Builders of assembly and machine-tending cells need a small pneumatic two-finger parallel gripper for the end of a robot arm. It grips parts from the outside, brings them to the same centre each time, and must not drop them when the air fails. Several often work side by side, so size and mass matter. The cells are dry and indoors, with some dust. The customer supplies the fingers, valve, throttles, hoses and position switches.

This is a premium product: life and accuracy come before price.

It bolts to an adapter plate with four M5 screws on 42 × 27 mm, located by two 8 mm sleeves at opposite corners. M4 screws put in from the finger side must also fit. Each finger takes two M4 screws 13 mm apart, in 6 mm sleeves. Air fittings are M5. Users choose between 4 mm round magnetic switches and M8 inductive ones.

| Item | Target or limit |
|---|---|
| Yearly volume | 3,000 |
| Length × width × height | at most 84 × 40 × 63 mm |
| Mass without fingers | at most 0.42 kg |
| Travel of each jaw | 6 mm |
| Workpiece | 1.25 kg |
| Fingers | up to 75 mm long, 0.35 kg each |
| Air supply | 4.5 to 6.5 bar; opens fully at the lowest |
| Closing force at 6 bar, both jaws together, 20 mm along the fingers | 340 N |
| Air failure | workpiece held still, with friction of 0.2 at the fingers |
| Load on one jaw, away from the mounting face | 1,100 N |
| Closing time | at most 0.05 s |
| Repeat accuracy | 0.02 mm |
| Life | 5 million cycles |
| Protection | IP40 |

## Design

**Grip with air and without it**

The workpiece weighs 1.25 × 9.81 = 12.3 N. At a friction of 0.2, the fingers must press with 61 N between them to hold it still without air. With air they must reach 340 N. So I need a cylinder that closes with help from a spring, and the spring must stay weak enough for 4.5 bar to open the jaws against it.

Both jaws must meet at the same centre. Two opposed pistons tied by racks and a pinion would do it, but they need two sets of seals and springs, and tooth clearance enters the centring. I choose one piston across the jaw line, pulling a wedge with a sloping hook on each side. The hooks run in T-slots in the jaws and drive them both ways.

The slope sets force against height. At 40 degrees from the piston's axis, 6 mm of jaw needs 6 / tan 40° = 7.15 mm of piston. At 30 degrees it needs 10.4 mm. The extra 3.2 mm is wanted below the wedge and again below the piston, which takes this layout past 63 mm. At 50 degrees the same piston and spring give only about 240 N.

The bore is an oval of 30 × 24 mm with 11 mm corners, an area of 616 mm². A round bore of equal area is 28 mm across and would widen the body to 40 mm, the whole allowance. The oval uses length that the jaws need anyway and keeps the body at 36 mm. The price is a milled bore and a seal that must follow corners.

The 8 mm stem leaves 566 mm² on the closing side, so 6 bar gives 340 N. One spring of 2.4 mm wire, 22 mm across with 5.5 active coils, has a rate of 8.16 N/mm. It is 47 mm long when free and 29 mm when the jaws are shut, so it adds 147 N there and 205 N when they are open. Shut is the worst case for grip. Allowing 25 N for seal friction, the piston pulls with 340 + 147 − 25 = 462 N. Through the slope that is 462 / 0.839 = 551 N at the jaws, and with 62 per cent efficiency 341 N. That efficiency assumes a friction of 0.1 in greased slides and fingers gripping 20 mm out.

Long fingers cost more. At 75 mm, the force turns each jaw about its hook with a lever of about 87 mm, while the guide reacts over 21 mm. The drag in the guide is then 2 × 0.1 × 87 / 21, or 0.83 of the finger force. About 245 N is left with air and 65 N on the spring alone. The spring still holds 65 × 0.2 = 13 N against 12.3 N, with almost nothing in hand.

Opening needs 205 + 25 = 230 N, and 4.5 bar gives 277 N. Outward grip is weak: at 6 bar and fully open, about 100 N is left. The brief asks only for outside gripping.

**Ribs between the mounting screws**

The long fingers also size the guide. At 6.5 bar, with the jaws nearly open, the piston pulls with 368 + 205 − 25 = 548 N. At 75 mm each jaw then grips with about 122 × 548 / 462 = 145 N, and the moment on it is about 145 N × 87 mm = 12.6 N m. One deep rib a side would run into the mounting screws, 13.5 mm from the centre line. I use three shallow ribs a side, 17.5 mm across their tips, on a 12 mm core. Over the jaw's 31 mm, the peak pressure is 6 × 12,600 / 31² = 79 N/mm, shared by six flanks with 2.6 mm of contact: about 5 MPa. A pull of 1,100 N midway between the finger screws gives about 4.3 MPa. The grooves end 0.95 mm from the screw counterbores, so there is no room for deeper ribs.

The jaws and wedge are 16MnCr5, milled soft, case hardened and ground. The jaws slide on PTFE grease in grooves broached through a 7075 housing and hard anodised. The ground faces have 0.025 mm of play at each flank and 0.03 mm at each side, before the coat takes its share. Rolling guides would need more width. The hooks have 0.08 mm of play, but gripping always takes it up on the same side.

**Stacking the cylinder**

The spring stands in a well round a boss. Inside the boss are a 10 mm sintered bronze bush for the stem and a quad ring above it, so spring, bearing and seal share one height. The stem carries the piston, which has 0.2 mm of room all round; only its seal touches the bore. A 6 mm square keeps the oval piston in line. Its M4 screw, at 2.5 N m, clamps with about 3 kN against 0.57 kN of air and spring at 6.5 bar.

The piston's crown stops on the roof and its hub on the boss. With throttles set for 0.05 s, each finger and jaw carries about 0.01 J at a peak speed of 0.24 m/s, so I leave out cushions. Faster running with heavy fingers will hammer these stops, so the manual must forbid it.

The cylinder block carries the mounting face, and its tongue drops into a saddle in the housing. The ends meet metal to metal and leave 1.4 mm for a 1.8 mm gasket, a squeeze of 22 per cent. Four M3 screws at 1.3 N m clamp with about 8.7 kN. Two loaded jaws, the air inside the gasket and the spring pull with about 2.8 kN.

Opening air must cross this joint. Two hollow 3 mm sleeves carry air and locate the block. Closing in 0.05 s pushes 616 × 7.15 mm³ out through a 2 mm hole, at about 28 m/s. M5 ports are on the front. Plugged M3 ports in the mounting face allow supply without hoses, and a plugged M5 port takes purge air for the guide.

Magnetic switches go in two front slots, opposite magnets in the piston, with a small clamped stop to mark a switch's position. M8 switches stand over adjustable steel cams in the jaws. The bores only guide them, so a split bracket at each end holds the switch: one M3 screw fixes the bracket, the other closes it. Until a switch is fitted, the bracket holds an 8 mm plug in the bore. The wall between a front slot and the gasket groove is only 0.6 mm, which I accept for the 36 mm width.

**Making and building 3,000 a year**

Both housings and the piston are milled from 7075 bar. Castings would need tools and still have their bores, threads and guides machined, and pores could leak. The gasket justifies a simple mould because its two eyes and bead are one piece. The centre cover is laser-cut stainless sheet, dimpled for its screws. The switch brackets are milled and their plugs turned from 7075. Bush, quad rings, magnets, screws and the check valve are bought.

The front plugs, bush and stem seal go into the housing first. The jaws enter from the ends and wait drawn out. The wedge is held 12 to 15 mm short of home while each jaw is pushed on to its hook; pushed home, it draws both inward. Sleeves, gasket, spring and piston follow from above, then the cylinder block and its screws. The cover closes the underside, and the switch brackets and their plugs go on at the ends. For a new piston seal or spring, only the cover, block and piston come off; the jaws stay in place.

**Against the brief**

- Size: met, 76 × 36 × 57 mm, with the jaws open too.
- Mass: met by calculation, 385 g with switch brackets and plugs; to be weighed. The check valve lies in the hose line and counts with it. If a user fixes it to the gripper, 35 g are left for it.
- Travel: met, 6 mm a jaw.
- Workpiece and long fingers: met by calculation. At 4.5 bar the grip falls to about 245 × 377 / 462 = 200 N, which holds 40 N, three times the weight.
- Closing force: 341 N calculated, with no reserve; to be tested. If it falls short, the bore must grow.
- Air failure: 13 N against 12.3 N at full finger length; to be tested. A spring 5 per cent weak would miss, so its drawing must ask for at least 141 N at 29 mm. Shaped fingers are wiser for the heaviest parts. That margin is too thin for a part that could fall on someone, so a piloted check valve with a hand vent comes in the box with every gripper. The manual requires it in the line to port B, or to the M3 port used in its place, close to the gripper and piloted from the opening line. It traps the closing air: even from 4.5 bar the fingers then hold 40 N at first. Opening and closing time must be tested through it. The check valve isn't chosen yet; it and the manual must be ready before release.
- Opening at 4.5 bar: met by calculation, 47 N in hand for jaw drag.
- 1,100 N on a jaw: met, at 4.3 MPa on the ribs. The weakest section is the 0.95 mm wall at the counterbores: a strip of it taken alone sees about 310 MPa, and 7075-T6 yields at about 480 MPa.
- Closing time and repeat accuracy: to be tested. The stem's play in its bush, up to 0.043 mm with an H7 bore and an f7 stem, could use up the 0.02 mm allowed, so the wedge's shift must be worked out first and the fit closed if need be.
- Life: the spring's wire works between 626 and 875 MPa, at most 46 per cent of its strength. By Zimmerli's limits for unpeened wire, that is 95 per cent of the way to the Goodman line, so the spring must run its 5 million strokes on test or be shot peened. Seals and greased guides are to be tested, with dust.
- IP40: to be tried with the wire. A 1 mm wire can enter the 1.5 mm high relief above each jaw at the body's ends, and an empty 8.5 mm switch bore would open into the guide. The ends have threads for a dust cover, which isn't part of this unit. IP40 doesn't need it: each switch cam has a lug 6 mm wide and 1.1 mm high in the 7 mm wide relief, which leaves 0.5 mm at each side and 0.4 mm above. An 8 mm plug fills each bore down to the relief and leaves 0.5 mm at most beside it. Where the lug stands under the bore, it has up to 1.25 mm at each side, but the bore's round wall stops a straight wire before it is past the lug. A switch must be set as deep as the plug that it replaces.
- Plate, fingers, fittings and both kinds of switch: met, each has its threads, seats, slots or brackets. M4 screws from the finger side pass the 4.2 mm holes, their 7 mm heads in 7.3 mm counterbores.
- Cost: not costed. Grinding the jaws and wedge is the premium part of it.

design.py (build123d, millimetres) builds the pieces and their assembly, and ends with product, the parts list, where each made piece names the folder of its shop programs. Its other words: bodies: what moves as one, the first standing still; joins: how the copies of a body hold; joints: a tree, each at 0 in the pose drawn; stops: copies that meet at the end of a range; loops: pins that close a linkage; springs: their two ends; order: each copy with the way it comes from, and how far; show: about six seconds of the product at work; stands: false if it is held, hung or bolted down; mounted: what a wall, door or bench holds; along: threaded on before the wire is fixed; part_of: the larger machine; carries: the load of its use; yearly: how many are made in a year; spec: the ratings, loads, sizes and flows of such a product; aside: pushed off its place meanwhile; drives: what moves each axis; tools: tool points with their payload.

FILE: design.py
"""Two-finger parallel gripper of size 64: oval piston, wedge hook, multi-tooth jaw guides and a closing spring."""
from math import cos, radians, sin, sqrt, tan

from build123d import *


# Body. Heights count from the finger faces.
BODY_L, BODY_W, HEIGHT = 76, 36, 57
CYLINDER_L = 52
FOOT_Z, SHOULDER_Z, DECK_Z, JOINT_Z = 1, 24, 33.9, 39
BEVEL, CORNER_ANGLE = 3, 25
CORNER_L = BEVEL / tan(radians(CORNER_ANGLE))
TONGUE_W, SEAM = 32.6, 0.2
SADDLE_W = TONGUE_W + 2 * SEAM
EDGE, LEAD = 0.2, 0.3
SHOULDER_EDGE_X = 28  # the chamfer round each shoulder runs out here
DRILL_ANGLE = 140
PITCH = {2: 0.4, 2.5: 0.45, 3: 0.5, 4: 0.7, 5: 0.8}
REAM_STOCK, REAM_RUNOUT = 0.2, 0.5

# Multi-tooth guide
CORE_W, RIBS_W = 12, 17.5
RIB_MID_Z, RIB_PITCH, RIB_TIP, RIB_ANGLE = 10.7, 3.2, 0.8, 15
RIB_ZS = [RIB_MID_Z + k * RIB_PITCH for k in (-1, 0, 1)]
SIDE_PLAY, FLANK_PLAY = 0.03, 0.025  # at each ground face; the housing's hard coat leaves 0.017 and 0.012
TIP_PLAY = 0.15  # tips and roots of the ribs run free
CHANNEL_W, CHANNEL_Z = CORE_W + 2 * SIDE_PLAY, 16
RELIEF_W, RELIEF_Z = 7, 17.3

# Jaw, closed. Finger face: two M4 threads with H7 seats for 6 mm centring sleeves.
JAW_STROKE = 6
JAW_X0, PAD_X0, JAW_X1 = 0.5, 10.3, 31.5
STEP_Z, JAW_H = 1.4, 15.8
FINGER_X, FINGER_PITCH = 14.2, 13
FINGER_HOLES = [(FINGER_X, 0), (FINGER_X + FINGER_PITCH, 0)]
FINGER_SEAT_D, SEAT_DEPTH = 6, 2.5
FINGER_THREADS = [(4, 9, 10.5), (4, 12.4, 14)]  # size, tapped depth, drilled depth

# Switch cams: the spindle pushes and the screw pulls, which locks both. A cam's face can be set from x 26.1 to 31.
# Its lug runs in the channel's relief. The left one's is at the outer face, and can be set under its switch from shut
# to 3.9 of the stroke; the right one's is at the inner face, for 2 of the stroke to fully open.
CAM_W, CAM_H, CAM_R, OPEN_CAM_X, SHUT_CAM_X = 8.9, 5, 2, 27.2, 30
CAM_L, CAM_BEVEL = 5, 0.8  # the bevels clear the pocket's corners
LUG_W, LUG_H = 6, 1.1
LUG_L, LUG_R = 2, 1.6
CAM_Z = JAW_H - CAM_H / 2
CAM_SCREW_Y, SPINDLE_Y, SPINDLE_D = -1.8, 2.2, 2.5
CAM_HOLE_D, CAM_HEAD_D, CAM_HEAD_H = 2.2, 4, 2
CAM_POCKET_W, CAM_POCKET_X, CAM_POCKET_R = 9, 21, 1.1  # inner end
CAM_THREAD, CAM_SCREW_L, SPINDLE_L, SHORT_SPINDLE_L = (2, 7.4, 8.1), 10, 8, 6

# Wedge hook, closed
WEDGE_ANGLE = 40
SLOPE = tan(radians(WEDGE_ANGLE))
PISTON_STROKE = JAW_STROKE / SLOPE
WEDGE_L, WEDGE_NOSE, WEDGE_W, WEDGE_H = 28.5, 14, 9.5, 9.5
HOOK_T, HOOK_GROOVE, NECK_W = 3, 3, 5
STEM_D = 8
STEM_L, STEM_PLAY, STEM_LEAD = 23, 0.02, 0.65  # ground f7, with a 30 degree lead-in for its bush and seal
SQUARE, SQUARE_L, SQUARE_PLAY = (6, 6, 1.6), 5, 0.05  # it centres and clocks the piston, whose hard coat takes half the play
STEM_THREAD = (4, 7, 8.5)
WEDGE_TOP = WEDGE_H + STEM_L + SQUARE_L
WEDGE_Z, HOOK_PLAY, CHEEK_PLAY, LIP_PLAY = 8.5, 0.04, 0.1, 0.2
HOOK_SLOT_W, NECK_SLOT_W = WEDGE_W + 2 * CHEEK_PLAY, NECK_W + 2 * LIP_PLAY
HOOK_LEAD, MOUTH_DEPTH, MOUTH_Z, MOUTH_R = 0.5, 1, 6.2, 1.1  # lead-ins on the hooks and at the mouth of the jaw's slot
WEDGE_ROOM, WEDGE_ROOM_Z = (33, 11, 3.2), 18.4  # length, width, corner

# Cylinder
BORE, ROOF_T = (30, 24, 11), 2.5  # length, width and corner of the oval
BORE_LEAD = 0.6  # 30 degree lead-in for the piston seal
CAP_H = HEIGHT - JOINT_Z
TONGUE_H = HEIGHT - DECK_Z - SEAM
QUAD_CORD, SEAL_DEPTH, SEAL_W, STEM_SEAL_D, STEM_SEAL_Z = 1.78, 1.5, 2.3, 7.65, 31

# Gasket: a moulded bead with an eye round each sleeve. It lies against the outer wall of a closed groove and fills 84 per cent of it.
# It is squeezed 22 per cent; 15 to 29 with the bead 0.1 off (ISO 3302-1 M1) and the gap 0.05 off.
GROOVE, GROOVE_W, GROOVE_H, EYE_SEAT_D = (TONGUE_W, 26.8, 12.3), 1.5, 1.2, 5.8  # outer wall: length, width, corner
GASKET_W, GASKET_T, GASKET_R = 1.05, 1.8, 0.45
HEEL_BLEND = 1  # a heel behind each eye bears on the groove's inner wall, so that the opening air can't push the bead off its land
GASKET_Z, GASKET_GAP = DECK_Z - GROOVE_H, GROOVE_H + SEAM

# Stem guide: a boss inside the spring holds a sintered bronze bush (DIN 1850-3) in a 10 H7 seat, and the seal above it
BOSS_D, STEM_HOLE_D = 14, 8.2
BUSH_D, BUSH_PRESS, BUSH_L, BUSH_SEAT_H = 10, 0.025, 10, 10.2

# Piston, closed. The stem carries it, and only its seal touches the bore.
PISTON_T, PISTON_PLAY, CROWN_D, CROWN_H, PISTON_SEAL_Z = 5, 0.4, 10.4, 0.5, 2.2
PISTON_Z = HEIGHT - ROOF_T - CROWN_H - PISTON_T
HUB_D, PILOT_D, PILOT_H = 14, 16.8, 2  # the pilot centres the spring
HUB_H = PISTON_Z - DECK_Z - PISTON_STROKE
SOCKET_H = WEDGE_Z + WEDGE_TOP - (PISTON_Z - HUB_H)
BOLT_HOLE_D, BOLT_HEAD_D, BOLT_SEAT_Z, BOLT_L = 4.2, 7.4, 0.2, 10
WASHER_BORE, WASHER_D, WASHER_T = 4.5, 7, 1  # bonded seal for M4
MAGNET_D, MAGNET_H, MAGNET_POCKET_D, MAGNET_DEPTH, MAGNET_Y = 4, 3, 4.1, 3.3, -7.6

# Closing spring, in a well round the stem guide
SPRING_D, SPRING_WIRE, SPRING_COILS, SPRING_FREE = 22, 2.4, 5.5, 47
WELL_D, SPRING_SEAT_Z = 22.8, 20
SPRING_L = PISTON_Z - SPRING_SEAT_Z

# Mounting faces: M5 on 42 x 27 with H7 seats for 8 mm centring sleeves; M4 screws pass through the same holes.
MOUNT_X, MOUNT_Y = 21, 13.5
SLEEVE_SPOTS = [(-MOUNT_X, -MOUNT_Y), (MOUNT_X, MOUNT_Y)]
PLAIN_SPOTS = [(MOUNT_X, -MOUNT_Y), (-MOUNT_X, MOUNT_Y)]
MOUNT_SPOTS = SLEEVE_SPOTS + PLAIN_SPOTS
MOUNT_THREAD_D, MOUNT_HOLE_D, MOUNT_SEAT_D, MOUNT_SEAT_H, COUNTERBORE_D = 5, 4.2, 8, 3, 7.3
MOUNT_THREAD_H, COUNTERBORE_H = 12, 10
DOWEL_SPOTS, DOWEL_D = [(-MOUNT_X, 0), (MOUNT_X, 0)], 4
DOWEL_H = 6
CROSS_Z = 21.5
CROSS_SPOTS = [(-MOUNT_X, CROSS_Z), (MOUNT_X, CROSS_Z)]

# Spring housing screws
SCREW_X, SCREW_Y, SCREW_POCKET_W, SCREW_POCKET_H = 10.6, 15, 6, 4
SCREW_SPOTS = [(i * SCREW_X, j * SCREW_Y) for i, j in ((-1, -1), (1, -1), (1, 1), (-1, 1))]
SCREW_HOLE_D, SCREW_L, SCREW_THREAD = 3.4, 25, (3, 7, 8.5)

# Air: M5 ports A (left, opens) and B (right, closes), M3 direct ports on top, M5 purge port.
PORT_X, PORT_Z, PURGE_Z = 15.5, 29, 7.6
PORT_SPOTS = [(-PORT_X, PORT_Z), (PORT_X, PORT_Z)]
PORT_THREAD, PURGE_THREAD, PURGE_D = (5, 5.6, 9.5), (5, 5.6, 7), 2  # depths
RISER_X, RISER_Y, GALLERY_Z = 13.5, 10.5, 21
DIRECT_A, DIRECT_B = (-RISER_X, RISER_Y), (RISER_X, RISER_Y)
GUIDE_Y, RISER_D = 11, 2
RISER_A, RISER_B = (-RISER_X, -GUIDE_Y), (RISER_X, GUIDE_Y)
GALLERY_THREAD, DIRECT_THREAD = (3, 4.2, BODY_W / 2 + GUIDE_Y + 0.5), (3, 4.2, 5.2)  # depths
RISER_DEPTHS = (TONGUE_H - ROOF_T, TONGUE_H - DIRECT_THREAD[1] - 0.5)  # in the spring housing: to the roof, and to the right direct port
NOTCH_X, NOTCH_W = 12, 4.4  # a notch in the spring's well opens port B and the gallery to the cylinder
PORT_B_DEPTH = (BODY_W + NOTCH_W) / 2
RECESS_X, RECESS_Y, RECESS_D, RECESS_H = 11, 5.2, 12, 1.8  # this opens the riser of port A to the bore
DUCT_H = 1  # from the left direct port, passing under its plug, to the recess
GUIDE_SPOTS, GUIDE_D, GUIDE_L, GUIDE_FOOT_H, GUIDE_SEAT_H, GUIDE_PLAY = [RISER_A, RISER_B], 3, 6.2, 2.3, 2.7, 0.03
PLUG_SINK = 0.3

# Sensors: C-slots for 4 mm magnetic switches, bores and bracket seats for M8 inductive switches.
SLOT_XS, SLOT_Y, SLOT_D, SLOT_MOUTH, SLOT_END_Z = (-2.5, 2.5), -16.1, 4.2, 3.4, 11.8
SLOT_SPOTS = [(x, SLOT_Y) for x in SLOT_XS]
SLOT_DEPTH = BODY_W / 2 + SLOT_Y
SENSOR_X, SENSOR_D, FLUTE_D = 29, 8.5, 11
SENSOR_SPOTS = [(-SENSOR_X, 0), (SENSOR_X, 0)]
BRACKET_SEAT, BRACKET_DEPTH = (26, 12, 3.5), 1.5
BRACKET_Z = SHOULDER_Z + BRACKET_SEAT[1] / 2
BRACKET_SPOTS = [(-6.5, BRACKET_Z), (6.5, BRACKET_Z)]
END_SPOTS = [(-10.5, CHANNEL_Z), (10.5, CHANNEL_Z)]
BRACKET_THREAD, END_THREAD = (3, 4.7, 5.5), (3, 6, 7.5)  # depths

# Switch brackets: split clamps. One half stands clear of its seat, and its screw closes the clamp on an M8 switch or on the bore's plug.
BRACKET, BRACKET_SLIT, BRACKET_GAP = (22, 8, 10.5), 5, 0.5  # length, height, thickness
BRACKET_X = CYLINDER_L / 2 - BRACKET_DEPTH
SWITCH_D, SWITCH_OUT = 8, SENSOR_X - BRACKET_X
BRACKET_HEAD_D, BRACKET_HEAD_H, BRACKET_SCREW_L = 6, 3, 12
BORE_PLUG_Z = BRACKET_Z + BRACKET[1] / 2  # its head rests on the bracket
BORE_PLUG_L, BORE_PLUG_SQUEEZE = BORE_PLUG_Z - RELIEF_Z, 0.025
BORE_PLUG_HEAD_D, BORE_PLUG_HEAD_H = 10, 1.5
STOP_D, STOP_L, STOP_NECK, STOP_FACE, STOP_Z = 3.9, 4.8, 3, 1.5, 36.1
STOP_SCREW_D, STOP_SCREW_L, STOP_SCREW_TIP = 2, 3, 1.5

# Centre cover and label
COVER = (19.6, 28, 3.3)
COVER_T, DIMPLE_D = 0.6, 5.6
DIMPLE_H, COVER_HOLE_D = 1.2, 3.2
COVER_X, COVER_Y = 6.5, 10.3
COVER_SPOTS = [(i * COVER_X, j * COVER_Y) for i, j in ((-1, -1), (1, -1), (1, 1), (-1, 1))]
COVER_THREAD, COVER_SINK_D, COVER_SCREW_L = (2.5, 6.1, 7), 6.2, 6
LABEL_AT, LABEL_L, LABEL_W, LABEL_T = (-18.8, 9.9), 24.4, 9.2, 0.3
LABEL_GAP, LABEL_DEPTH = 0.2, 0.4

FRONT = Plane.XZ.offset(BODY_W / 2)
BACK = Plane((0, BODY_W / 2, 0), x_dir=(-1, 0, 0), z_dir=(0, 1, 0))
STANDING = (Align.CENTER, Align.CENTER, Align.MIN)
HANGING = (Align.CENTER, Align.CENTER, Align.MAX)


def above(z):
    return Plane.XY.offset(z)


def below(z):
    return Plane((0, 0, z), x_dir=(1, 0, 0), z_dir=(0, 0, -1))


def end_face(side, x):
    return Plane((side * x, 0, 0), x_dir=(0, side, 0), z_dir=(side, 0, 0))


def point_length(d):
    return d / 2 / tan(radians(DRILL_ANGLE / 2))


def holes(face, spots, *steps, lead=0.0, flat=False):
    """Stepped holes into a face. Each step is (diameter, depth); the last ends in a drill's point unless flat."""
    mouth = steps[0][0] / 2
    outline, top = [(0, 0)] + ([(mouth + lead, 0)] if lead else []), lead
    for d, depth in steps:
        outline += [(d / 2, -top), (d / 2, -depth)]
        top = depth
    outline.append((0, -top - (0 if flat else point_length(steps[-1][0]))))
    with BuildPart(mode=Mode.PRIVATE) as cutter:
        with BuildSketch(Plane.XZ):
            Polygon(*outline, align=None)
        revolve(axis=Axis.Z)
    with Locations(*[face.location * Pos(*spot) for spot in spots]):
        add(cutter.part, mode=Mode.SUBTRACT)


def tapped(face, spots, thread, lead=EDGE):
    size, tapped_depth, drilled_depth = thread
    holes(face, spots, (size, tapped_depth), (size - PITCH[size], drilled_depth), lead=lead)


def reamed(face, spots, d, depth, lead=LEAD):
    holes(face, spots, (d, depth), (d - REAM_STOCK, depth + REAM_RUNOUT), lead=lead)


def rib_half(y):
    """Half the thickness of a jaw rib at y from the middle."""
    return RIB_TIP / 2 + (RIBS_W / 2 - y) * tan(radians(RIB_ANGLE))


def guide_outline(z0, z1, side_play=0.0, flank_play=0.0, tip_play=0.0):
    """The toothed section of a jaw as (y, z); with play, that of its channel."""
    wall, root, tip = CORE_W / 2 + side_play, CORE_W / 2 + tip_play, RIBS_W / 2 + tip_play
    half = [(wall, z0)]
    for z, start in zip(RIB_ZS, (wall, root, root)):
        half += [(y, z + way * (rib_half(y) + flank_play)) for y, way in ((start, -1), (tip, -1), (tip, 1), (root, 1))]
    half.append((root, z1))
    return half + [(-y, z) for y, z in reversed(half)]


def channel_section():
    with BuildSketch(mode=Mode.PRIVATE) as section:
        Polygon(*guide_outline(0, CHANNEL_Z, SIDE_PLAY, FLANK_PLAY, TIP_PLAY), align=None)
        Rectangle(RELIEF_W, RELIEF_Z, align=(Align.CENTER, Align.MIN))
    return section.sketch


def grown(oval, by):
    """Length, width and corner of a rounded rectangle, so much larger all round."""
    length, width, corner = oval
    return length + 2 * by, width + 2 * by, corner + by


def body_outline():
    x, y = BODY_L / 2, BODY_W / 2
    half = [(x - CORNER_L, -y), (x, BEVEL - y), (x, y - BEVEL), (x - CORNER_L, y)]
    return half + [(-u, -v) for u, v in half]


def hook_x(inward, z):
    """x of the sloping plane that lies so far inside the hook's outer face, z above the wedge's nose."""
    return WEDGE_NOSE / 2 + z * SLOPE - inward / cos(radians(WEDGE_ANGLE))


def hook_band(outer, inner, z0, z1):
    return [(hook_x(inner, z0), z0), (hook_x(outer, z0), z0), (hook_x(outer, z1), z1), (hook_x(inner, z1), z1)]


def wedge_outline():
    half = [(WEDGE_NOSE / 2, 0), (WEDGE_L / 2, (WEDGE_L - WEDGE_NOSE) / 2 / SLOPE), (WEDGE_L / 2, WEDGE_H)]
    return half + [(-x, z) for x, z in reversed(half)]


def mounting_face(pockets=True):
    with BuildSketch(mode=Mode.PRIVATE) as face:
        Rectangle(CYLINDER_L, BODY_W)
        with Locations(*SLOT_SPOTS):
            Circle(SLOT_D / 2, mode=Mode.SUBTRACT)
            Rectangle(SLOT_MOUTH, SLOT_D, align=(Align.CENTER, Align.MAX), mode=Mode.SUBTRACT)
        with Locations(*SENSOR_SPOTS):
            Circle(FLUTE_D / 2, mode=Mode.SUBTRACT)
        if pockets:
            with GridLocations(2 * SCREW_X, BODY_W, 2, 2):
                SlotCenterToCenter(BODY_W - 2 * SCREW_Y, SCREW_POCKET_W, rotation=90, mode=Mode.SUBTRACT)
    return face.sketch


def make_housing():
    with BuildPart() as housing:
        # T-shaped block with bevelled corners and the saddle for the tongue
        with BuildSketch(above(FOOT_Z)):
            Polygon(*body_outline(), align=None)
        extrude(amount=SHOULDER_Z - FOOT_Z)
        chamfer(housing.edges().group_by(Axis.Z)[-1], LEAD)
        with Locations(above(SHOULDER_Z)):
            Box(2 * SHOULDER_EDGE_X, BODY_W, LEAD, align=HANGING)
        with BuildSketch(Plane.YZ):
            with Locations((-BODY_W / 2, FOOT_Z), (BODY_W / 2, FOOT_Z)):
                RegularPolygon(BEVEL, 4)
        extrude(amount=BODY_L / 2, both=True, mode=Mode.SUBTRACT)
        with Locations(above(SHOULDER_Z)):
            Box(CYLINDER_L, BODY_W, JOINT_Z - SHOULDER_Z, align=STANDING)
        with Locations(above(DECK_Z)):
            Box(SADDLE_W, BODY_W, JOINT_Z - DECK_Z, align=STANDING, mode=Mode.SUBTRACT)
        chamfer(housing.edges().group_by(Axis.Z)[-1], LEAD)

        # Gasket groove
        with BuildSketch(above(GASKET_Z)):
            RectangleRounded(*GROOVE)
            RectangleRounded(*grown(GROOVE, -GROOVE_W), mode=Mode.SUBTRACT)
            with Locations(*GUIDE_SPOTS):
                Circle(EYE_SEAT_D / 2)
        extrude(amount=GROOVE_H, mode=Mode.SUBTRACT)

        # Toothed channel with its relief and a lead-in at each mouth, and room for the wedge
        with BuildSketch(Plane.YZ):
            add(channel_section())
        extrude(amount=BODY_L / 2, both=True, mode=Mode.SUBTRACT)
        ends = housing.edges().group_by(Axis.X)
        mouths = (ends[0] + ends[-1]).filter_by_position(Axis.Y, -RIBS_W / 2 - EDGE, RIBS_W / 2 + EDGE)
        chamfer(mouths.filter_by_position(Axis.Z, FOOT_Z + EDGE, RELIEF_Z + EDGE), LEAD)
        with BuildSketch(above(CHANNEL_Z)):
            RectangleRounded(*WEDGE_ROOM)
        extrude(amount=WEDGE_ROOM_Z - CHANNEL_Z, mode=Mode.SUBTRACT)

        # Well for the spring; in its boss, the seat of the bush and the groove of the stem seal
        with BuildSketch(above(SPRING_SEAT_Z)):
            Circle(WELL_D / 2)
            SlotCenterPoint((NOTCH_X / 2, 0), (NOTCH_X, 0), NOTCH_W)
            Circle(BOSS_D / 2, mode=Mode.SUBTRACT)
        extrude(amount=DECK_Z - SPRING_SEAT_Z, mode=Mode.SUBTRACT)
        holes(above(DECK_Z), [(0, 0)], (STEM_HOLE_D, DECK_Z - WEDGE_ROOM_Z), lead=LEAD)
        holes(below(WEDGE_ROOM_Z), [(0, 0)], (BUSH_D, BUSH_SEAT_H), lead=LEAD, flat=True)
        with Locations(above(STEM_SEAL_Z)):
            Cylinder(STEM_D / 2 + SEAL_DEPTH, SEAL_W, mode=Mode.SUBTRACT)

        # Mounting holes, upright and across
        holes(below(FOOT_Z), MOUNT_SPOTS, (COUNTERBORE_D, COUNTERBORE_H), (MOUNT_HOLE_D, JOINT_Z))
        holes(FRONT, CROSS_SPOTS, (COUNTERBORE_D, COUNTERBORE_H), (MOUNT_HOLE_D, BODY_W), lead=LEAD)
        holes(BACK, CROSS_SPOTS, (MOUNT_SEAT_D, MOUNT_SEAT_H), (MOUNT_THREAD_D, BODY_W / 2), lead=EDGE, flat=True)
        tapped(above(DECK_Z), SCREW_SPOTS, SCREW_THREAD)
        tapped(below(FOOT_Z), COVER_SPOTS, COVER_THREAD, lead=(COVER_SINK_D - COVER_THREAD[0]) / 2)

        # Air ports and drillings
        tapped(FRONT, PORT_SPOTS[:1], PORT_THREAD)
        tapped(FRONT, PORT_SPOTS[1:], (*PORT_THREAD[:2], PORT_B_DEPTH))
        tapped(FRONT, [(RISER_X, GALLERY_Z)], GALLERY_THREAD)
        tapped(FRONT, [(0, PURGE_Z)], PURGE_THREAD)
        holes(FRONT, [(0, PURGE_Z)], (PURGE_D, (BODY_W - CORE_W) / 2))
        reamed(above(GASKET_Z), GUIDE_SPOTS, GUIDE_D, GUIDE_FOOT_H)
        holes(above(DECK_Z), [RISER_A], (RISER_D, DECK_Z - PORT_Z + RISER_D / 2))
        holes(above(DECK_Z), [RISER_B], (RISER_D, DECK_Z - GALLERY_Z))

        holes(above(DECK_Z), SLOT_SPOTS, (SLOT_D, DECK_Z - SLOT_END_Z))
        with BuildSketch(FRONT):
            with Locations(*[(x, (SLOT_END_Z + JOINT_Z) / 2) for x in SLOT_XS]):
                SlotCenterToCenter(JOINT_Z - SLOT_END_Z, SLOT_MOUTH, rotation=90)
        extrude(amount=-SLOT_DEPTH, mode=Mode.SUBTRACT)
        with Locations(*[(x, SLOT_Y, SLOT_END_Z) for x in SLOT_XS]):
            Sphere(SLOT_MOUTH / 2, rotation=(0, 90, 0), mode=Mode.SUBTRACT)
        with BuildSketch(FRONT):
            with Locations(*[(x, (SLOT_END_Z + JOINT_Z) / 2) for x in SLOT_XS]):
                SlotCenterToCenter(JOINT_Z - SLOT_END_Z, SLOT_MOUTH + 2 * EDGE, rotation=90)
        extrude(amount=-2 * EDGE, taper=45, mode=Mode.SUBTRACT)

        # Each end: switch bore, cable flute, bracket seat and dust cover threads
        holes(above(SHOULDER_Z), SENSOR_SPOTS, (SENSOR_D, SHOULDER_Z - CHANNEL_Z))
        holes(above(JOINT_Z), SENSOR_SPOTS, (FLUTE_D, JOINT_Z - DECK_Z), flat=True)
        for side in (-1, 1):
            with BuildSketch(end_face(side, CYLINDER_L / 2)):
                with Locations((0, BRACKET_Z)):
                    RectangleRounded(*BRACKET_SEAT)
            extrude(amount=-BRACKET_DEPTH, mode=Mode.SUBTRACT)
            tapped(end_face(side, CYLINDER_L / 2 - BRACKET_DEPTH), BRACKET_SPOTS, BRACKET_THREAD)
            tapped(end_face(side, BODY_L / 2), END_SPOTS, END_THREAD)

        # Label pocket
        with BuildSketch(FRONT):
            with Locations(LABEL_AT):
                SlotOverall(LABEL_L + 2 * LABEL_GAP, LABEL_W + 2 * LABEL_GAP)
        extrude(amount=-LABEL_DEPTH, mode=Mode.SUBTRACT)
    return housing.part


def make_spring_housing():
    """The origin is the middle of the mounting face."""
    with BuildPart() as cap:
        # Block with sensor slots, cable flutes, screw pockets and tongue
        extrude(mounting_face(), amount=-SCREW_POCKET_H)
        with BuildSketch(above(-TONGUE_H)):
            add(mounting_face(pockets=False))
        extrude(amount=TONGUE_H - SCREW_POCKET_H)
        chamfer(cap.edges().group_by(Axis.Z)[-1], EDGE)
        with BuildSketch(above(-TONGUE_H)):
            Rectangle(CYLINDER_L, BODY_W)
            Rectangle(TONGUE_W, BODY_W, mode=Mode.SUBTRACT)
        extrude(amount=TONGUE_H - CAP_H, mode=Mode.SUBTRACT)

        # Oval bore, with the recess and duct under the roof that let the opening air in
        with BuildSketch(above(-TONGUE_H)):
            RectangleRounded(*BORE)
        extrude(amount=TONGUE_H - ROOF_T, mode=Mode.SUBTRACT)
        with BuildSketch(above(-TONGUE_H)):
            RectangleRounded(*grown(BORE, BORE_LEAD * tan(radians(30))))
        extrude(amount=2 * BORE_LEAD, taper=30, mode=Mode.SUBTRACT)
        with Locations((-RECESS_X, -RECESS_Y, -ROOF_T)):
            Cylinder(RECESS_D / 2, RECESS_H, align=HANGING, mode=Mode.SUBTRACT)
        with BuildSketch(above(-ROOF_T - RECESS_H)):
            with Locations((-RECESS_X, 0)):
                SlotCenterToCenter(2 * RECESS_Y, RECESS_D, rotation=90)
        extrude(amount=DUCT_H, mode=Mode.SUBTRACT)

        # Air drillings
        from_below = [(x, -y) for x, y in GUIDE_SPOTS]
        reamed(below(-TONGUE_H), from_below, GUIDE_D, GUIDE_SEAT_H)
        for spot, depth in zip(from_below, RISER_DEPTHS):
            holes(below(-TONGUE_H), [spot], (RISER_D, depth))
        tapped(Plane.XY, [DIRECT_A, DIRECT_B], DIRECT_THREAD)

        # Screw holes and the mounting pattern
        holes(Plane.XY, SCREW_SPOTS, (SCREW_HOLE_D, TONGUE_H))
        holes(Plane.XY, MOUNT_SPOTS, (MOUNT_THREAD_D, MOUNT_THREAD_H), (MOUNT_HOLE_D, CAP_H), lead=LEAD)
        holes(Plane.XY, SLEEVE_SPOTS, (MOUNT_SEAT_D, MOUNT_SEAT_H), lead=EDGE, flat=True)
        reamed(Plane.XY, DOWEL_SPOTS, DOWEL_D, DOWEL_H, lead=EDGE)
    return cap.part


def make_jaw():
    """The origin lies in the finger face's plane, on the gripper's axis when closed."""
    with BuildPart() as jaw:
        with BuildSketch(Plane.YZ.offset(JAW_X0)):
            Polygon(*guide_outline(0, JAW_H), align=None)
        extrude(amount=JAW_X1 - JAW_X0)
        ends = jaw.edges().group_by(Axis.X)
        chamfer(ends[0] + ends[-1], LEAD)
        Box(2 * PAD_X0, CORE_W, STEP_Z, align=STANDING, mode=Mode.SUBTRACT)

        # Sloping T-slot: room for the wedge's hook, its neck and its core
        for outer, inner, width in ((-HOOK_PLAY, HOOK_T + HOOK_PLAY, HOOK_SLOT_W), (0, WEDGE_L, NECK_SLOT_W),
                                    (HOOK_T + HOOK_GROOVE - LIP_PLAY, WEDGE_L, HOOK_SLOT_W)):
            with BuildSketch(Plane.XZ):
                with Locations((0, WEDGE_Z)):
                    Polygon(*hook_band(outer, inner, -WEDGE_Z, WEDGE_H), align=None)
            extrude(amount=width / 2, both=True, mode=Mode.SUBTRACT)

        # The slot's mouth: the thin edges of its floor and lips are cut back as lead-ins
        with BuildSketch(Plane.YZ.offset(JAW_X0)):
            RectangleRounded(HOOK_SLOT_W, 2 * MOUTH_Z, MOUTH_R)
        extrude(amount=MOUTH_DEPTH, mode=Mode.SUBTRACT)

        # Finger threads
        for spot, thread in zip(FINGER_HOLES, FINGER_THREADS):
            tapped(below(0), [spot], thread)
        holes(below(0), FINGER_HOLES, (FINGER_SEAT_D, SEAT_DEPTH), lead=LEAD, flat=True)

        # Cam pocket and the thread of its clamp screw
        with BuildSketch(above(JAW_H)):
            with Locations((JAW_X1, 0)):
                RectangleRounded(2 * (JAW_X1 - CAM_POCKET_X), CAM_POCKET_W, CAM_POCKET_R)
        extrude(amount=-CAM_H, mode=Mode.SUBTRACT)
        tapped(end_face(1, CAM_POCKET_X), [(CAM_SCREW_Y, CAM_Z)], CAM_THREAD, lead=0)
    return jaw.part


def make_wedge_hook():
    with BuildPart() as wedge:
        with BuildSketch(Plane.XZ):
            Polygon(*wedge_outline(), align=None)
        extrude(amount=WEDGE_W / 2, both=True)
        cheeks = wedge.edges().group_by(Axis.Y)
        chamfer((cheeks[0] + cheeks[-1]).filter_by_position(Axis.Z, WEDGE_H - 1, WEDGE_H + 1), HOOK_LEAD)
        # Two sloping grooves in each side take the jaws' lips
        for side in (-1, 1):
            with BuildSketch(Plane.XZ.offset(side * NECK_W / 2)):
                Polygon(*hook_band(HOOK_T, HOOK_T + HOOK_GROOVE, 0, WEDGE_H), align=None)
                mirror(about=Plane.YZ)
            extrude(amount=(WEDGE_W - NECK_W) / 2, dir=(0, -side, 0), mode=Mode.SUBTRACT)

        # Stem, its lead-in and its square
        radius = (STEM_D - STEM_PLAY) / 2
        with Locations(above(WEDGE_H)):
            Cylinder(radius, STEM_L - STEM_LEAD, align=STANDING)
        with Locations(above(WEDGE_H + STEM_L)):
            Cone(radius, radius - STEM_LEAD * tan(radians(30)), STEM_LEAD, align=HANGING)
        with BuildSketch(above(WEDGE_H + STEM_L)):
            RectangleRounded(*grown(SQUARE, -SQUARE_PLAY / 2))
        extrude(amount=SQUARE_L)
        chamfer(wedge.edges().group_by(Axis.Z)[-1], EDGE)
        tapped(above(WEDGE_TOP), [(0, 0)], STEM_THREAD)
    return wedge.part


def make_piston():
    """The origin is the middle of the face on which the spring bears."""
    with BuildPart() as piston:
        with BuildSketch():
            RectangleRounded(*grown(BORE, -PISTON_PLAY / 2))
        extrude(amount=PISTON_T)
        chamfer(piston.edges().filter_by(Plane.XY), LEAD)
        with BuildSketch(above(PISTON_SEAL_Z)):
            RectangleRounded(*BORE)
            RectangleRounded(*grown(BORE, -SEAL_DEPTH), mode=Mode.SUBTRACT)
        extrude(amount=SEAL_W / 2, both=True, mode=Mode.SUBTRACT)

        # The crown is the stop when closed, the hub when open
        with Locations(above(PISTON_T)):
            Cylinder(CROWN_D / 2, CROWN_H, align=STANDING)
        for diameter, height in ((PILOT_D, PILOT_H), (HUB_D, HUB_H)):
            Cylinder(diameter / 2, height, align=HANGING)
            chamfer(piston.edges().group_by(Axis.Z)[0], LEAD)

        # Square socket for the stem, and the flat seat of the screw's bonded seal
        with BuildSketch(above(-HUB_H)):
            RectangleRounded(*SQUARE)
        extrude(amount=SOCKET_H, mode=Mode.SUBTRACT)
        chamfer(piston.faces().sort_by(Axis.Z)[0].inner_wires()[0].edges(), LEAD)
        holes(above(PISTON_T + CROWN_H), [(0, 0)], (BOLT_HEAD_D, PISTON_T + CROWN_H - BOLT_SEAT_Z), (BOLT_HOLE_D, PISTON_T + HUB_H), lead=LEAD)

        holes(above(PISTON_T), [(x, MAGNET_Y) for x in SLOT_XS], (MAGNET_POCKET_D, MAGNET_DEPTH), lead=LEAD, flat=True)
    return piston.part


def make_spring():
    with BuildPart() as spring:
        Cylinder(SPRING_D / 2, SPRING_L, align=STANDING)
        Hole(SPRING_D / 2 - SPRING_WIRE)
    return spring.part


def make_guide_sleeve():
    """A hollow dowel: it locates the spring housing and carries the air across the joint."""
    with BuildPart() as sleeve:
        Cylinder((GUIDE_D - GUIDE_PLAY) / 2, GUIDE_L, align=STANDING)
        chamfer(sleeve.edges().filter_by(GeomType.CIRCLE), EDGE)
        Hole(RISER_D / 2)
    return sleeve.part


def make_gasket():
    """The origin lies in its middle plane, where the mould parts."""
    with BuildPart() as gasket:
        with BuildSketch(mode=Mode.PRIVATE) as opening:
            RectangleRounded(*grown(GROOVE, -GASKET_W))
            with Locations(*GUIDE_SPOTS):
                Circle(EYE_SEAT_D / 2, mode=Mode.SUBTRACT)
            fillet(opening.vertices(Select.LAST), HEEL_BLEND)
        with BuildSketch() as outline:
            RectangleRounded(*GROOVE)
            with Locations(*GUIDE_SPOTS):
                Circle(GUIDE_D / 2 + GASKET_W)
            blends = [v for v in outline.vertices() if Vector(v).length < Vector(RISER_B).length
                      and any((Vector(v) - Vector(spot)).length < EYE_SEAT_D / 2 for spot in GUIDE_SPOTS)]
            fillet(blends, LEAD)
            add(opening.sketch, mode=Mode.SUBTRACT)
            with Locations(*GUIDE_SPOTS):
                Circle(GUIDE_D / 2, mode=Mode.SUBTRACT)
        extrude(amount=GASKET_T / 2, both=True)
        rims = gasket.edges().group_by(Axis.Z)
        fillet(rims[0] + rims[-1], GASKET_R)
    return gasket.part


def dimpled_slab(z, length, width, corner, depth):
    """All that lies under one face of the cover, down to depth. The face is at z, and rises in four 90 degree cones."""
    radius = DIMPLE_D / 2 + z * tan(radians(22.5))
    with BuildPart(mode=Mode.PRIVATE) as slab:
        with BuildSketch(above(z)):
            RectangleRounded(length, width, corner)
        extrude(amount=-depth)
        with Locations(*[(x, y, z) for x, y in COVER_SPOTS]):
            Cone(radius, radius - DIMPLE_H, DIMPLE_H, align=STANDING)
    return slab.part


def make_centre_cover():
    with BuildPart() as cover:
        add(dimpled_slab(COVER_T, *COVER, COVER_T))
        add(dimpled_slab(0, *COVER, COVER_T), mode=Mode.SUBTRACT)
        with Locations(*COVER_SPOTS):
            Hole(COVER_HOLE_D / 2)
    return cover.part


def cam_section():
    with BuildSketch(mode=Mode.PRIVATE) as section:
        RectangleRounded(CAM_W, CAM_H, CAM_R)
        Rectangle(LUG_W, CAM_H / 2 + LUG_H, align=(Align.CENTER, Align.MIN))
        fillet(section.vertices().group_by(Axis.Y)[-2], LUG_R)
    return section.sketch


def cam_block(lug_outside):
    """The origin is the middle of its outer face, which looks along +z."""
    with BuildPart() as cam:
        extrude(cam_section(), amount=-CAM_L)
        with Locations((0, CAM_H / 2, -LUG_L if lug_outside else 0)):
            Box(CAM_W, LUG_H, CAM_L - LUG_L, align=(Align.CENTER, Align.MIN, Align.MAX), mode=Mode.SUBTRACT)
        with BuildSketch(Plane.XZ):
            with Locations((-CAM_W / 2, -CAM_L), (CAM_W / 2, -CAM_L)):
                RegularPolygon(CAM_BEVEL, 4)
        extrude(amount=CAM_H, both=True, mode=Mode.SUBTRACT)
        with Locations((CAM_SCREW_Y, 0)):
            CounterBoreHole(CAM_HOLE_D / 2, CAM_HEAD_D / 2, CAM_HEAD_H)
        with Locations((SPINDLE_Y, 0)):
            Hole(SPINDLE_D / 2)
    return cam.part


def make_switch_cam():
    return cam_block(lug_outside=True)


def make_open_switch_cam():
    return cam_block(lug_outside=False)


def make_switch_bracket():
    """The origin is the middle of its seat, and +z looks outward. It is drawn closed."""
    length, height, thickness = BRACKET
    with BuildPart() as bracket:
        with BuildSketch(Plane.XZ):
            Rectangle(length, thickness, align=(Align.CENTER, Align.MIN))
            with Locations((0, SWITCH_OUT)):
                Circle(SWITCH_D / 2, mode=Mode.SUBTRACT)
            Rectangle(BRACKET_SLIT, SWITCH_OUT, align=(Align.CENTER, Align.MIN), mode=Mode.SUBTRACT)
            Rectangle(length / 2, BRACKET_GAP, align=(Align.MIN, Align.MIN), mode=Mode.SUBTRACT)
        extrude(amount=height / 2, both=True)
        chamfer(bracket.faces().sort_by(Axis.Z)[-1].edges(), LEAD)
        holes(above(thickness), [(x, 0) for x, _ in BRACKET_SPOTS], (BRACKET_HEAD_D, BRACKET_HEAD_H), (SCREW_HOLE_D, thickness))
    return bracket.part


def make_bore_plug():
    """The origin is under its head."""
    with BuildPart() as plug:
        Cylinder(BORE_PLUG_HEAD_D / 2, BORE_PLUG_HEAD_H, align=STANDING)
        Cylinder((SWITCH_D + BORE_PLUG_SQUEEZE) / 2, BORE_PLUG_L, align=HANGING)
        ends = plug.edges().group_by(Axis.Z)
        chamfer(ends[0] + ends[-1], LEAD)
    return plug.part


def sensor_stop_blank():
    with BuildPart(mode=Mode.PRIVATE) as blank:
        with BuildSketch(Plane.XZ):
            Circle(STOP_D / 2)
            with Locations((0, STOP_FACE)):
                Rectangle(STOP_D, STOP_D, align=(Align.CENTER, Align.MIN), mode=Mode.SUBTRACT)
            Rectangle(STOP_NECK, STOP_FACE, align=(Align.CENTER, Align.MIN))
        extrude(amount=STOP_L / 2, both=True)
    return blank.part


def make_sensor_stop():
    """It lies along y, with its screw along z."""
    with BuildPart() as stop:
        add(sensor_stop_blank())
        Hole(STOP_SCREW_D / 2)
    return stop.part


def make_label():
    with BuildPart() as label:
        with BuildSketch():
            SlotOverall(LABEL_L, LABEL_W)
        extrude(amount=LABEL_T)
    return label.part


def socket(size, lobed):
    """A hexagon of that size across flats, or a hexalobular recess of that size across its lobes."""
    with BuildSketch(mode=Mode.PRIVATE) as recess:
        if lobed:
            Circle(size / 2)
            with PolarLocations(0.54 * size, 6):
                Circle(0.18 * size, mode=Mode.SUBTRACT)
        else:
            RegularPolygon(size / 2, 6, major_radius=False)
    return recess.sketch


def make_cap_screw(d, length, head_d, key, lobed=False):
    with BuildPart() as screw:
        Cylinder(head_d / 2, d, align=STANDING)
        Cylinder(d / 2, length, align=HANGING)
        ends = screw.edges().group_by(Axis.Z)
        chamfer(ends[0] + ends[-1], d / 10)
        with BuildSketch(above(d)):
            add(socket(key, lobed))
        extrude(amount=-d / 2, mode=Mode.SUBTRACT)
    return screw.part


def make_set_screw(d, length, key, lobed=False):
    with BuildPart() as screw:
        Cylinder(d / 2, length, align=HANGING)
        chamfer(screw.edges().group_by(Axis.Z)[0], d / 8)
        with BuildSketch():
            add(socket(key, lobed))
        extrude(amount=-min(2, length / 2), mode=Mode.SUBTRACT)
    return screw.part


def make_cover_screw():
    d = COVER_THREAD[0]
    with BuildPart() as screw:
        Cone(d / 2, DIMPLE_D / 2, (DIMPLE_D - d) / 2, align=HANGING)
        Cylinder(d / 2, COVER_SCREW_L, align=HANGING)
        chamfer(screw.edges().group_by(Axis.Z)[0], d / 10)
        with BuildSketch():
            add(socket(1.5, False))
        extrude(amount=-1.1, mode=Mode.SUBTRACT)
    return screw.part


def make_quad_ring(length, width, corner=None):
    """A four-lobed ring, stretched over a round or oval seat of that size."""
    lobe = 0.22 * QUAD_CORD
    with BuildPart() as ring:
        with BuildSketch(mode=Mode.PRIVATE) as course:
            if corner:
                RectangleRounded(*grown((length, width, corner), QUAD_CORD / 2))
            else:
                Circle((width + QUAD_CORD) / 2)
        with BuildSketch(Plane.YZ.shift_origin((0, (width + QUAD_CORD) / 2, 0))):
            RectangleRounded(QUAD_CORD, QUAD_CORD, lobe)
            with PolarLocations(0.7 * QUAD_CORD, 4):
                Circle(0.3 * QUAD_CORD, mode=Mode.SUBTRACT)
        sweep(path=course.wire())
    return ring.part


def make_bonded_seal():
    """A steel washer with a rubber lip in its bore, as tightened."""
    with BuildPart() as washer:
        Cylinder(WASHER_D / 2, WASHER_T, align=STANDING)
        Hole(WASHER_BORE / 2)
    return washer.part


def make_stem_bush():
    """It is r7 outside; pressed in, its bore closes to H7 on the fitting pin."""
    with BuildPart() as bush:
        Cylinder((BUSH_D + BUSH_PRESS) / 2, BUSH_L, align=HANGING)
        Hole(STEM_D / 2)
        chamfer(bush.edges().filter_by(GeomType.CIRCLE), EDGE)
    return bush.part


def make_magnet():
    with BuildPart() as magnet:
        Cylinder(MAGNET_D / 2, MAGNET_H, align=STANDING)
        chamfer(magnet.edges().filter_by(GeomType.CIRCLE), 0.15)
    return magnet.part

if __name__ == "__main__":
    jaw, sleeve, cam_screw = make_jaw(), make_guide_sleeve(), make_cap_screw(2, CAM_SCREW_L, 3.8, 1.5)
    housing_screw, cover_screw = make_cap_screw(3, SCREW_L, 5.5, 2.8, lobed=True), make_cover_screw()
    plug, magnet = make_set_screw(3, 3, 1.75, lobed=True), make_magnet()
    bracket, bore_plug, bracket_screw = make_switch_bracket(), make_bore_plug(), make_cap_screw(3, BRACKET_SCREW_L, 5.5, 2.5)
    plug_face = FRONT.offset(-PLUG_SINK).location
    # The stop's screw stands on the slot's floor and lifts the stop against the lips
    stop_y = SLOT_Y - (sqrt(SLOT_D**2 - SLOT_MOUTH**2) - sqrt(STOP_D**2 - SLOT_MOUTH**2)) / 2
    stop_screw_y = SLOT_Y + sqrt(SLOT_D**2 - STOP_SCREW_TIP**2) / 2 - STOP_SCREW_L
    assembly = Compound(children=[
        Location() * make_housing(),  # Housing-1
        Location((0, 0, HEIGHT)) * make_spring_housing(),  # Spring housing-1
        *[Location((0, 0, 0), (0, 0, turn)) * jaw for turn in (0, 180)],  # Jaw
        Location((0, 0, WEDGE_Z)) * make_wedge_hook(),  # Wedge hook-1
        Location((0, 0, PISTON_Z)) * make_piston(),  # Piston-1
        Location((0, 0, SPRING_SEAT_Z)) * make_spring(),  # Spring-1
        *[Location((x, y, GASKET_Z - GUIDE_FOOT_H)) * sleeve for x, y in GUIDE_SPOTS],  # Guide sleeve
        Location((0, 0, GASKET_Z + GASKET_GAP / 2)) * make_gasket(),  # Gasket-1
        Location((0, 0, FOOT_Z - COVER_T)) * make_centre_cover(),  # Centre cover-1
        end_face(-1, SHUT_CAM_X).location * Pos(0, CAM_Z) * make_switch_cam(),  # Switch cam-1
        end_face(1, OPEN_CAM_X).location * Pos(0, CAM_Z) * make_open_switch_cam(),  # Open switch cam-1
        Location((SLOT_XS[0], stop_y, STOP_Z), (90, 0, 0)) * make_sensor_stop(),  # Sensor stop-1
        FRONT.offset(-LABEL_DEPTH).location * Pos(*LABEL_AT) * make_label(),  # Label-1
        *[end_face(side, BRACKET_X).location * Pos(0, BRACKET_Z) * bracket for side in (1, -1)],  # Switch bracket
        *[Location((side * SENSOR_X, 0, BORE_PLUG_Z)) * bore_plug for side in (1, -1)],  # Bore plug
        *[Location((x, y, HEIGHT - SCREW_POCKET_H)) * housing_screw for x, y in SCREW_SPOTS],  # Housing screw
        Location((0, 0, PISTON_Z + BOLT_SEAT_Z + WASHER_T)) * make_cap_screw(4, BOLT_L, 7, 3),  # Piston screw-1
        *[Location((x, y, FOOT_Z - COVER_T), (180, 0, 0)) * cover_screw for x, y in COVER_SPOTS],  # Cover screw
        *[end_face(side, x - CAM_HEAD_H).location * Pos(CAM_SCREW_Y, CAM_Z) * cam_screw for side, x in ((1, OPEN_CAM_X), (-1, SHUT_CAM_X))],  # Cam screw
        end_face(-1, CAM_POCKET_X + SPINDLE_L).location * Pos(SPINDLE_Y, CAM_Z) * make_set_screw(SPINDLE_D, SPINDLE_L, 1.3),  # Cam spindle-1
        end_face(1, CAM_POCKET_X + SHORT_SPINDLE_L).location * Pos(SPINDLE_Y, CAM_Z) * make_set_screw(SPINDLE_D, SHORT_SPINDLE_L, 1.3),  # Short cam spindle-1
        Location((SLOT_XS[0], stop_screw_y, STOP_Z), (90, 0, 0)) * make_set_screw(STOP_SCREW_D, STOP_SCREW_L, 0.9),  # Stop screw-1
        *[Location((x, y, HEIGHT - PLUG_SINK)) * plug for x, y in (DIRECT_A, DIRECT_B)],  # Plug screw
        plug_face * Pos(RISER_X, GALLERY_Z) * plug,  # Plug screw-3
        plug_face * Pos(0, PURGE_Z) * make_set_screw(5, 4, 2.8, lobed=True),  # Purge plug screw-1
        Location((0, 0, PISTON_Z + PISTON_SEAL_Z)) * make_quad_ring(*grown(BORE, -SEAL_DEPTH)),  # Piston seal-1
        Location((0, 0, STEM_SEAL_Z)) * make_quad_ring(STEM_SEAL_D, STEM_SEAL_D),  # Stem seal-1
        Location((0, 0, PISTON_Z + BOLT_SEAT_Z)) * make_bonded_seal(),  # Sealing washer-1
        Location((0, 0, WEDGE_ROOM_Z + BUSH_SEAT_H)) * make_stem_bush(),  # Stem bush-1
        *[Location((x, MAGNET_Y, PISTON_Z + PISTON_T - MAGNET_DEPTH)) * magnet for x in SLOT_XS],  # Magnet
        *[end_face(side, BRACKET_X + BRACKET[2] - BRACKET_HEAD_H).location * Pos(*spot) * bracket_screw for side in (1, -1) for spot in BRACKET_SPOTS],  # Bracket screw
    ])

ANODISED = "#968f66 anodised aluminium"
GREASE = "PTFE grease, NLGI 2, free of molybdenum disulphide"
UP, DOWN, AHEAD = [0, 0, 1], [0, 0, -1], [0, -1, 0]
SIDES = (("right jaw", ["Jaw-1", "Open switch cam-1", "Short cam spindle-1", "Cam screw-1"], 1),
         ("left jaw", ["Jaw-2", "Switch cam-1", "Cam spindle-1", "Cam screw-2"], -1))


def copies(name, count):
    return [f"{name}-{k + 1}" for k in range(count)]


def male_thread(d, length):
    return [{"male": True, "d": d, "pitch": PITCH[d], "from": [0, 0, 0], "to": [0, 0, -length]}]


# There are no electrics: the control valve, its hoses and any switches belong to the cell. The check valve comes in the box and isn't modelled.
product = {
    "name": "Pneumatic two-finger parallel gripper, size 64, spring-closed",
    "yearly": 3000,
    "pieces": {
        "Housing": {"folder": "housing", "material": "aluminium 7075-T6", "finish": ANODISED},
        "Spring housing": {"folder": "spring_housing", "material": "aluminium 7075-T6", "finish": ANODISED},
        "Jaw": {"folder": "jaw", "material": "case-hardening steel 16MnCr5", "finish": "blackened steel"},
        "Wedge hook": {"folder": "wedge_hook", "material": "case-hardening steel 16MnCr5", "finish": "steel"},
        "Piston": {"folder": "piston", "material": "aluminium 7075-T6", "finish": "grey anodised aluminium"},
        "Spring": {"folder": "spring", "material": "spring steel", "finish": "#68686a phosphated steel"},
        "Guide sleeve": {"folder": "guide_sleeve", "material": "stainless steel 303", "finish": "stainless steel"},
        "Gasket": {"folder": "gasket", "material": "rubber NBR", "finish": "black rubber"},
        "Centre cover": {"folder": "centre_cover", "material": "stainless steel 304", "finish": "stainless steel"},
        "Switch cam": {"folder": "switch_cam", "material": "free-cutting steel 11SMnPb30", "finish": "#68686a phosphated steel"},
        "Open switch cam": {"folder": "open_switch_cam", "material": "free-cutting steel 11SMnPb30", "finish": "#68686a phosphated steel"},
        "Sensor stop": {"folder": "sensor_stop", "material": "PA6-GF30", "finish": "black plastic"},
        "Label": {"folder": "label", "material": "PET", "finish": "#1f4f9c plastic"},
        "Switch bracket": {"folder": "switch_bracket", "material": "aluminium 7075-T6", "finish": ANODISED},
        "Bore plug": {"folder": "bore_plug", "material": "aluminium 7075-T6", "finish": ANODISED},
        "Housing screw": {"bought": "hexalobular socket cap screw M3 x 25 (ISO 14579)", "material": "steel", "finish": "zinc steel",
                          "grams": 1.7, "threads": male_thread(3, SCREW_L)},
        "Piston screw": {"bought": f"ISO4762 M4x{BOLT_L}"},
        "Cover screw": {"bought": f"ISO10642 M2.5x{COVER_SCREW_L}", "finish": "zinc steel"},
        "Cam screw": {"bought": f"ISO4762 M2x{CAM_SCREW_L}", "finish": "zinc steel"},
        "Cam spindle": {"bought": f"ISO4026 M2.5x{SPINDLE_L}", "finish": "blackened steel"},
        "Short cam spindle": {"bought": f"ISO4026 M2.5x{SHORT_SPINDLE_L}", "finish": "blackened steel"},
        "Stop screw": {"bought": f"ISO4026 M2x{STOP_SCREW_L}"},  # 0.1 N m at most: the slot leaves room for only 1.3 d of thread
        "Plug screw": {"bought": "hexalobular set screw M3 x 3 (DIN 34827), with sealant", "material": "steel", "finish": "steel",
                       "grams": 0.14, "threads": male_thread(3, 3)},
        "Purge plug screw": {"bought": "hexalobular set screw M5 x 4 (DIN 34827), with sealant", "material": "steel", "finish": "steel",
                             "grams": 0.5, "threads": male_thread(5, 4)},
        "Piston seal": {"bought": "quad ring 25.12 x 1.78 NBR 70", "material": "rubber NBR", "finish": "black rubber", "grams": 0.3},
        "Stem seal": {"bought": "quad ring 7.65 x 1.78 NBR 70", "material": "rubber NBR", "finish": "black rubber", "grams": 0.1},
        "Sealing washer": {"bought": "bonded sealing washer 4.5 x 7 x 1 for M4, steel with NBR lip", "material": "steel", "finish": "zinc steel", "grams": 0.15},
        "Stem bush": {"bought": "sintered bronze bush 8 x 10 x 10, oil filled (DIN 1850-3)", "material": "sintered bronze", "finish": "bronze", "grams": 1.9},
        "Magnet": {"bought": f"MAGNET {MAGNET_D}x{MAGNET_H}"},
        "Bracket screw": {"bought": f"ISO4762 M3x{BRACKET_SCREW_L}", "finish": "zinc steel"},
    },
    "bodies": {
        "body": ["Housing-1", "Spring housing-1"],
        "piston": ["Piston-1", "Wedge hook-1", "Piston screw-1", "Piston seal-1", "Sealing washer-1", *copies("Magnet", 2)],
        **{name: parts for name, parts, _ in SIDES},
    },
    "joins": [
        *[[copy, "Piston-1", "glue"] for copy in copies("Magnet", 2)],  # retaining compound
        ["Stem bush-1", "Housing-1", "press"],
        *[[f"Bore plug-{k}", f"Switch bracket-{k}", "press"] for k in (1, 2)],  # clamped, as a switch would be
        ["Label-1", "Housing-1", "glue"],
    ],
    "joints": [  # all three count positive along the gripping stroke
        {"name": "piston", "type": "slide", "on": "body", "moves": "piston", "at": [0, 0, PISTON_Z], "axis": UP, "range": [-PISTON_STROKE, 0]},
        *[{"name": name, "type": "slide", "on": "body", "moves": name, "at": [side * FINGER_X, 0, RIB_MID_Z], "axis": [-side, 0, 0],
           "range": [-JAW_STROKE, 0]} for name, _, side in SIDES],
    ],
    "loops": [{"between": [name, "piston"], "type": "slot", "at": [side * hook_x(HOOK_T / 2, WEDGE_H / 2), 0, WEDGE_Z + WEDGE_H / 2],
               "axis": [0, 1, 0], "along": [side * sin(radians(WEDGE_ANGLE)), 0, cos(radians(WEDGE_ANGLE))]} for name, _, side in SIDES],
    "stops": [
        {"joint": "piston", "at": 0, "between": ["Piston-1", "Spring housing-1"]},
        {"joint": "piston", "at": -PISTON_STROKE, "between": ["Piston-1", "Housing-1"]},
    ],
    # The spring gives 8.16 N/mm. With the curvature factor of 1.18 its wire (EN 10270-1 DH, 1920 MPa) works between 626 and 875 MPa:
    # 46 per cent of its strength, and inside the Goodman line for ten million strokes without shot peening.
    "springs": [{"copy": "Spring-1", "from": ["body", [0, 0, SPRING_SEAT_Z]], "to": ["piston", [0, 0, PISTON_Z]]}],
    "drives": [{"joint": "piston", "by": ["Spring housing-1", "Piston-1"], "rated": 340, "peak": 368, "speed": 360, "brake": False}],
    "tools": [{"on": "Jaw-1", "at": [FINGER_X + FINGER_PITCH / 2, 0, 0], "payload_kg": 1.25}],
    "order": [
        {"put": ["Housing-1"]},
        {"put": ["Plug screw-3", "Purge plug screw-1"], "from": AHEAD, "travel": 10},
        {"put": ["Stem bush-1"], "from": DOWN, "travel": 32},
        {"put": ["Stem seal-1"], "from": UP, "travel": 15, "grease": GREASE},  # both quad rings are folded or stretched into their grooves
        *[step for name, parts, side in SIDES for step in (
            {"group": name, "steps": [{"put": parts[:1]}, *[{"put": [copy], "from": [side, 0, 0], "travel": 20} for copy in parts[1:]]]},
            {"put": [f"@{name}"], "from": [side, 0, 0], "travel": 42, "grease": GREASE})],  # on ribs, sides and slot
        # The jaws wait drawn out. One arm holds the wedge 12 to 15 short of home, its stem in the bush and its head under the jaws' lips.
        # The other pushes each jaw in until the slot's floor stops on the hook. Then the wedge is pushed home and draws both jaws with it.
        {"put": ["Wedge hook-1"], "from": DOWN, "travel": 50, "grease": GREASE,  # on hooks and stem
         "aside": {copy: [side * WEDGE_L / 2, 0, 0] for _, parts, side in SIDES for copy in parts}},
        {"put": copies("Guide sleeve", 2), "from": UP, "travel": 20},
        {"put": ["Gasket-1"], "from": UP, "travel": 20},
        {"put": ["Spring-1"], "from": UP, "travel": 30, "grease": GREASE},
        {"group": "piston", "steps": [
            {"put": ["Piston-1"]},
            {"put": copies("Magnet", 2), "from": UP, "travel": 10},  # both north pole up, or their fields cancel at the slots; held down until the compound has set
            {"put": ["Piston seal-1"], "from": UP, "travel": 10, "grease": GREASE}]},
        {"put": ["@piston"], "from": UP, "travel": 25},  # magnets to the front; the wedge's nose is propped, and the piston held down until its screw is tight
        {"put": ["Sealing washer-1"], "from": UP, "travel": 10},
        {"put": ["Piston screw-1"], "from": UP, "travel": 20},
        {"put": ["Spring housing-1"], "from": UP, "travel": 25, "grease": GREASE},  # in the bore
        {"put": copies("Housing screw", 4), "from": UP, "travel": 32},
        {"put": ["Centre cover-1"], "from": DOWN, "travel": 10},
        {"put": copies("Cover screw", 4), "from": DOWN, "travel": 12},
        {"put": copies("Plug screw", 2), "from": UP, "travel": 10},
        *[step for k, side in ((1, 1), (2, -1)) for step in (
            {"put": [f"Switch bracket-{k}"], "from": [side, 0, 0], "travel": 15},
            {"put": [f"Bracket screw-{2 * k - 1}", f"Bracket screw-{2 * k}"], "from": [side, 0, 0], "travel": 20},
            {"put": [f"Bore plug-{k}"], "from": UP, "travel": 20})],  # then the screw over the gap is tightened
        {"put": ["Sensor stop-1"], "from": UP, "travel": 28},
        {"put": ["Stop screw-1"], "from": AHEAD, "travel": 10},
        {"put": ["Label-1"], "from": AHEAD, "travel": 10},
    ],
    "show": [{"move": {"piston": -to}, "seconds": seconds} for to, seconds in
             ((PISTON_STROKE, 1.5), (0, 1.2), (PISTON_STROKE, 0.8), (PISTON_STROKE / 3, 0.8), (PISTON_STROKE, 0.8), (0, 0.9))],
    "carries": [{"on": copies("Jaw", 2), "newtons": 19}],  # a 1.25 kg workpiece and two 0.35 kg fingers
    "stands": False,
    "mounted": ["Spring housing-1"],
    "part_of": "handling robot",
    "spec": {
        "size": [BODY_L, BODY_W, HEIGHT],
        "grams": 385,
        "ip": 40,
        "mates": [["Housing-1", "M5"], ["Spring housing-1", "M5"], ["Jaw-1", "M4"], ["Jaw-2", "M4"]],
        # Both jaws give their 170 N at once and only in closing, where the spring adds to the air's 340 N
        "work": [{"drive": "piston", "by": "fluid", "out": name, "travel": JAW_STROKE, "newtons": 170, "rated": 340} for name, _, _ in SIDES],
        "loads": [{"in": "Spring housing-1", "bar": 6.5}, {"in": "Housing-1", "bar": 6.5},
                  {"on": "Jaw-1", "newtons": 1100, "way": DOWN, "at": [FINGER_X + FINGER_PITCH / 2, 0, 0]}],
        "flows": [
            {"of": "air", "bar": 6.5, "in": [-PORT_X, 1 - BODY_W / 2, PORT_Z], "out": [-RECESS_X - 3, -RECESS_Y - 2, HEIGHT - ROOF_T - RECESS_H / 2], "bore": 1.5},
            {"of": "air", "bar": 6.5, "in": [PORT_X, 1 - BODY_W / 2, PORT_Z], "out": [NOTCH_X + 1, 0, JOINT_Z], "bore": 1.5},
        ],
    },
}
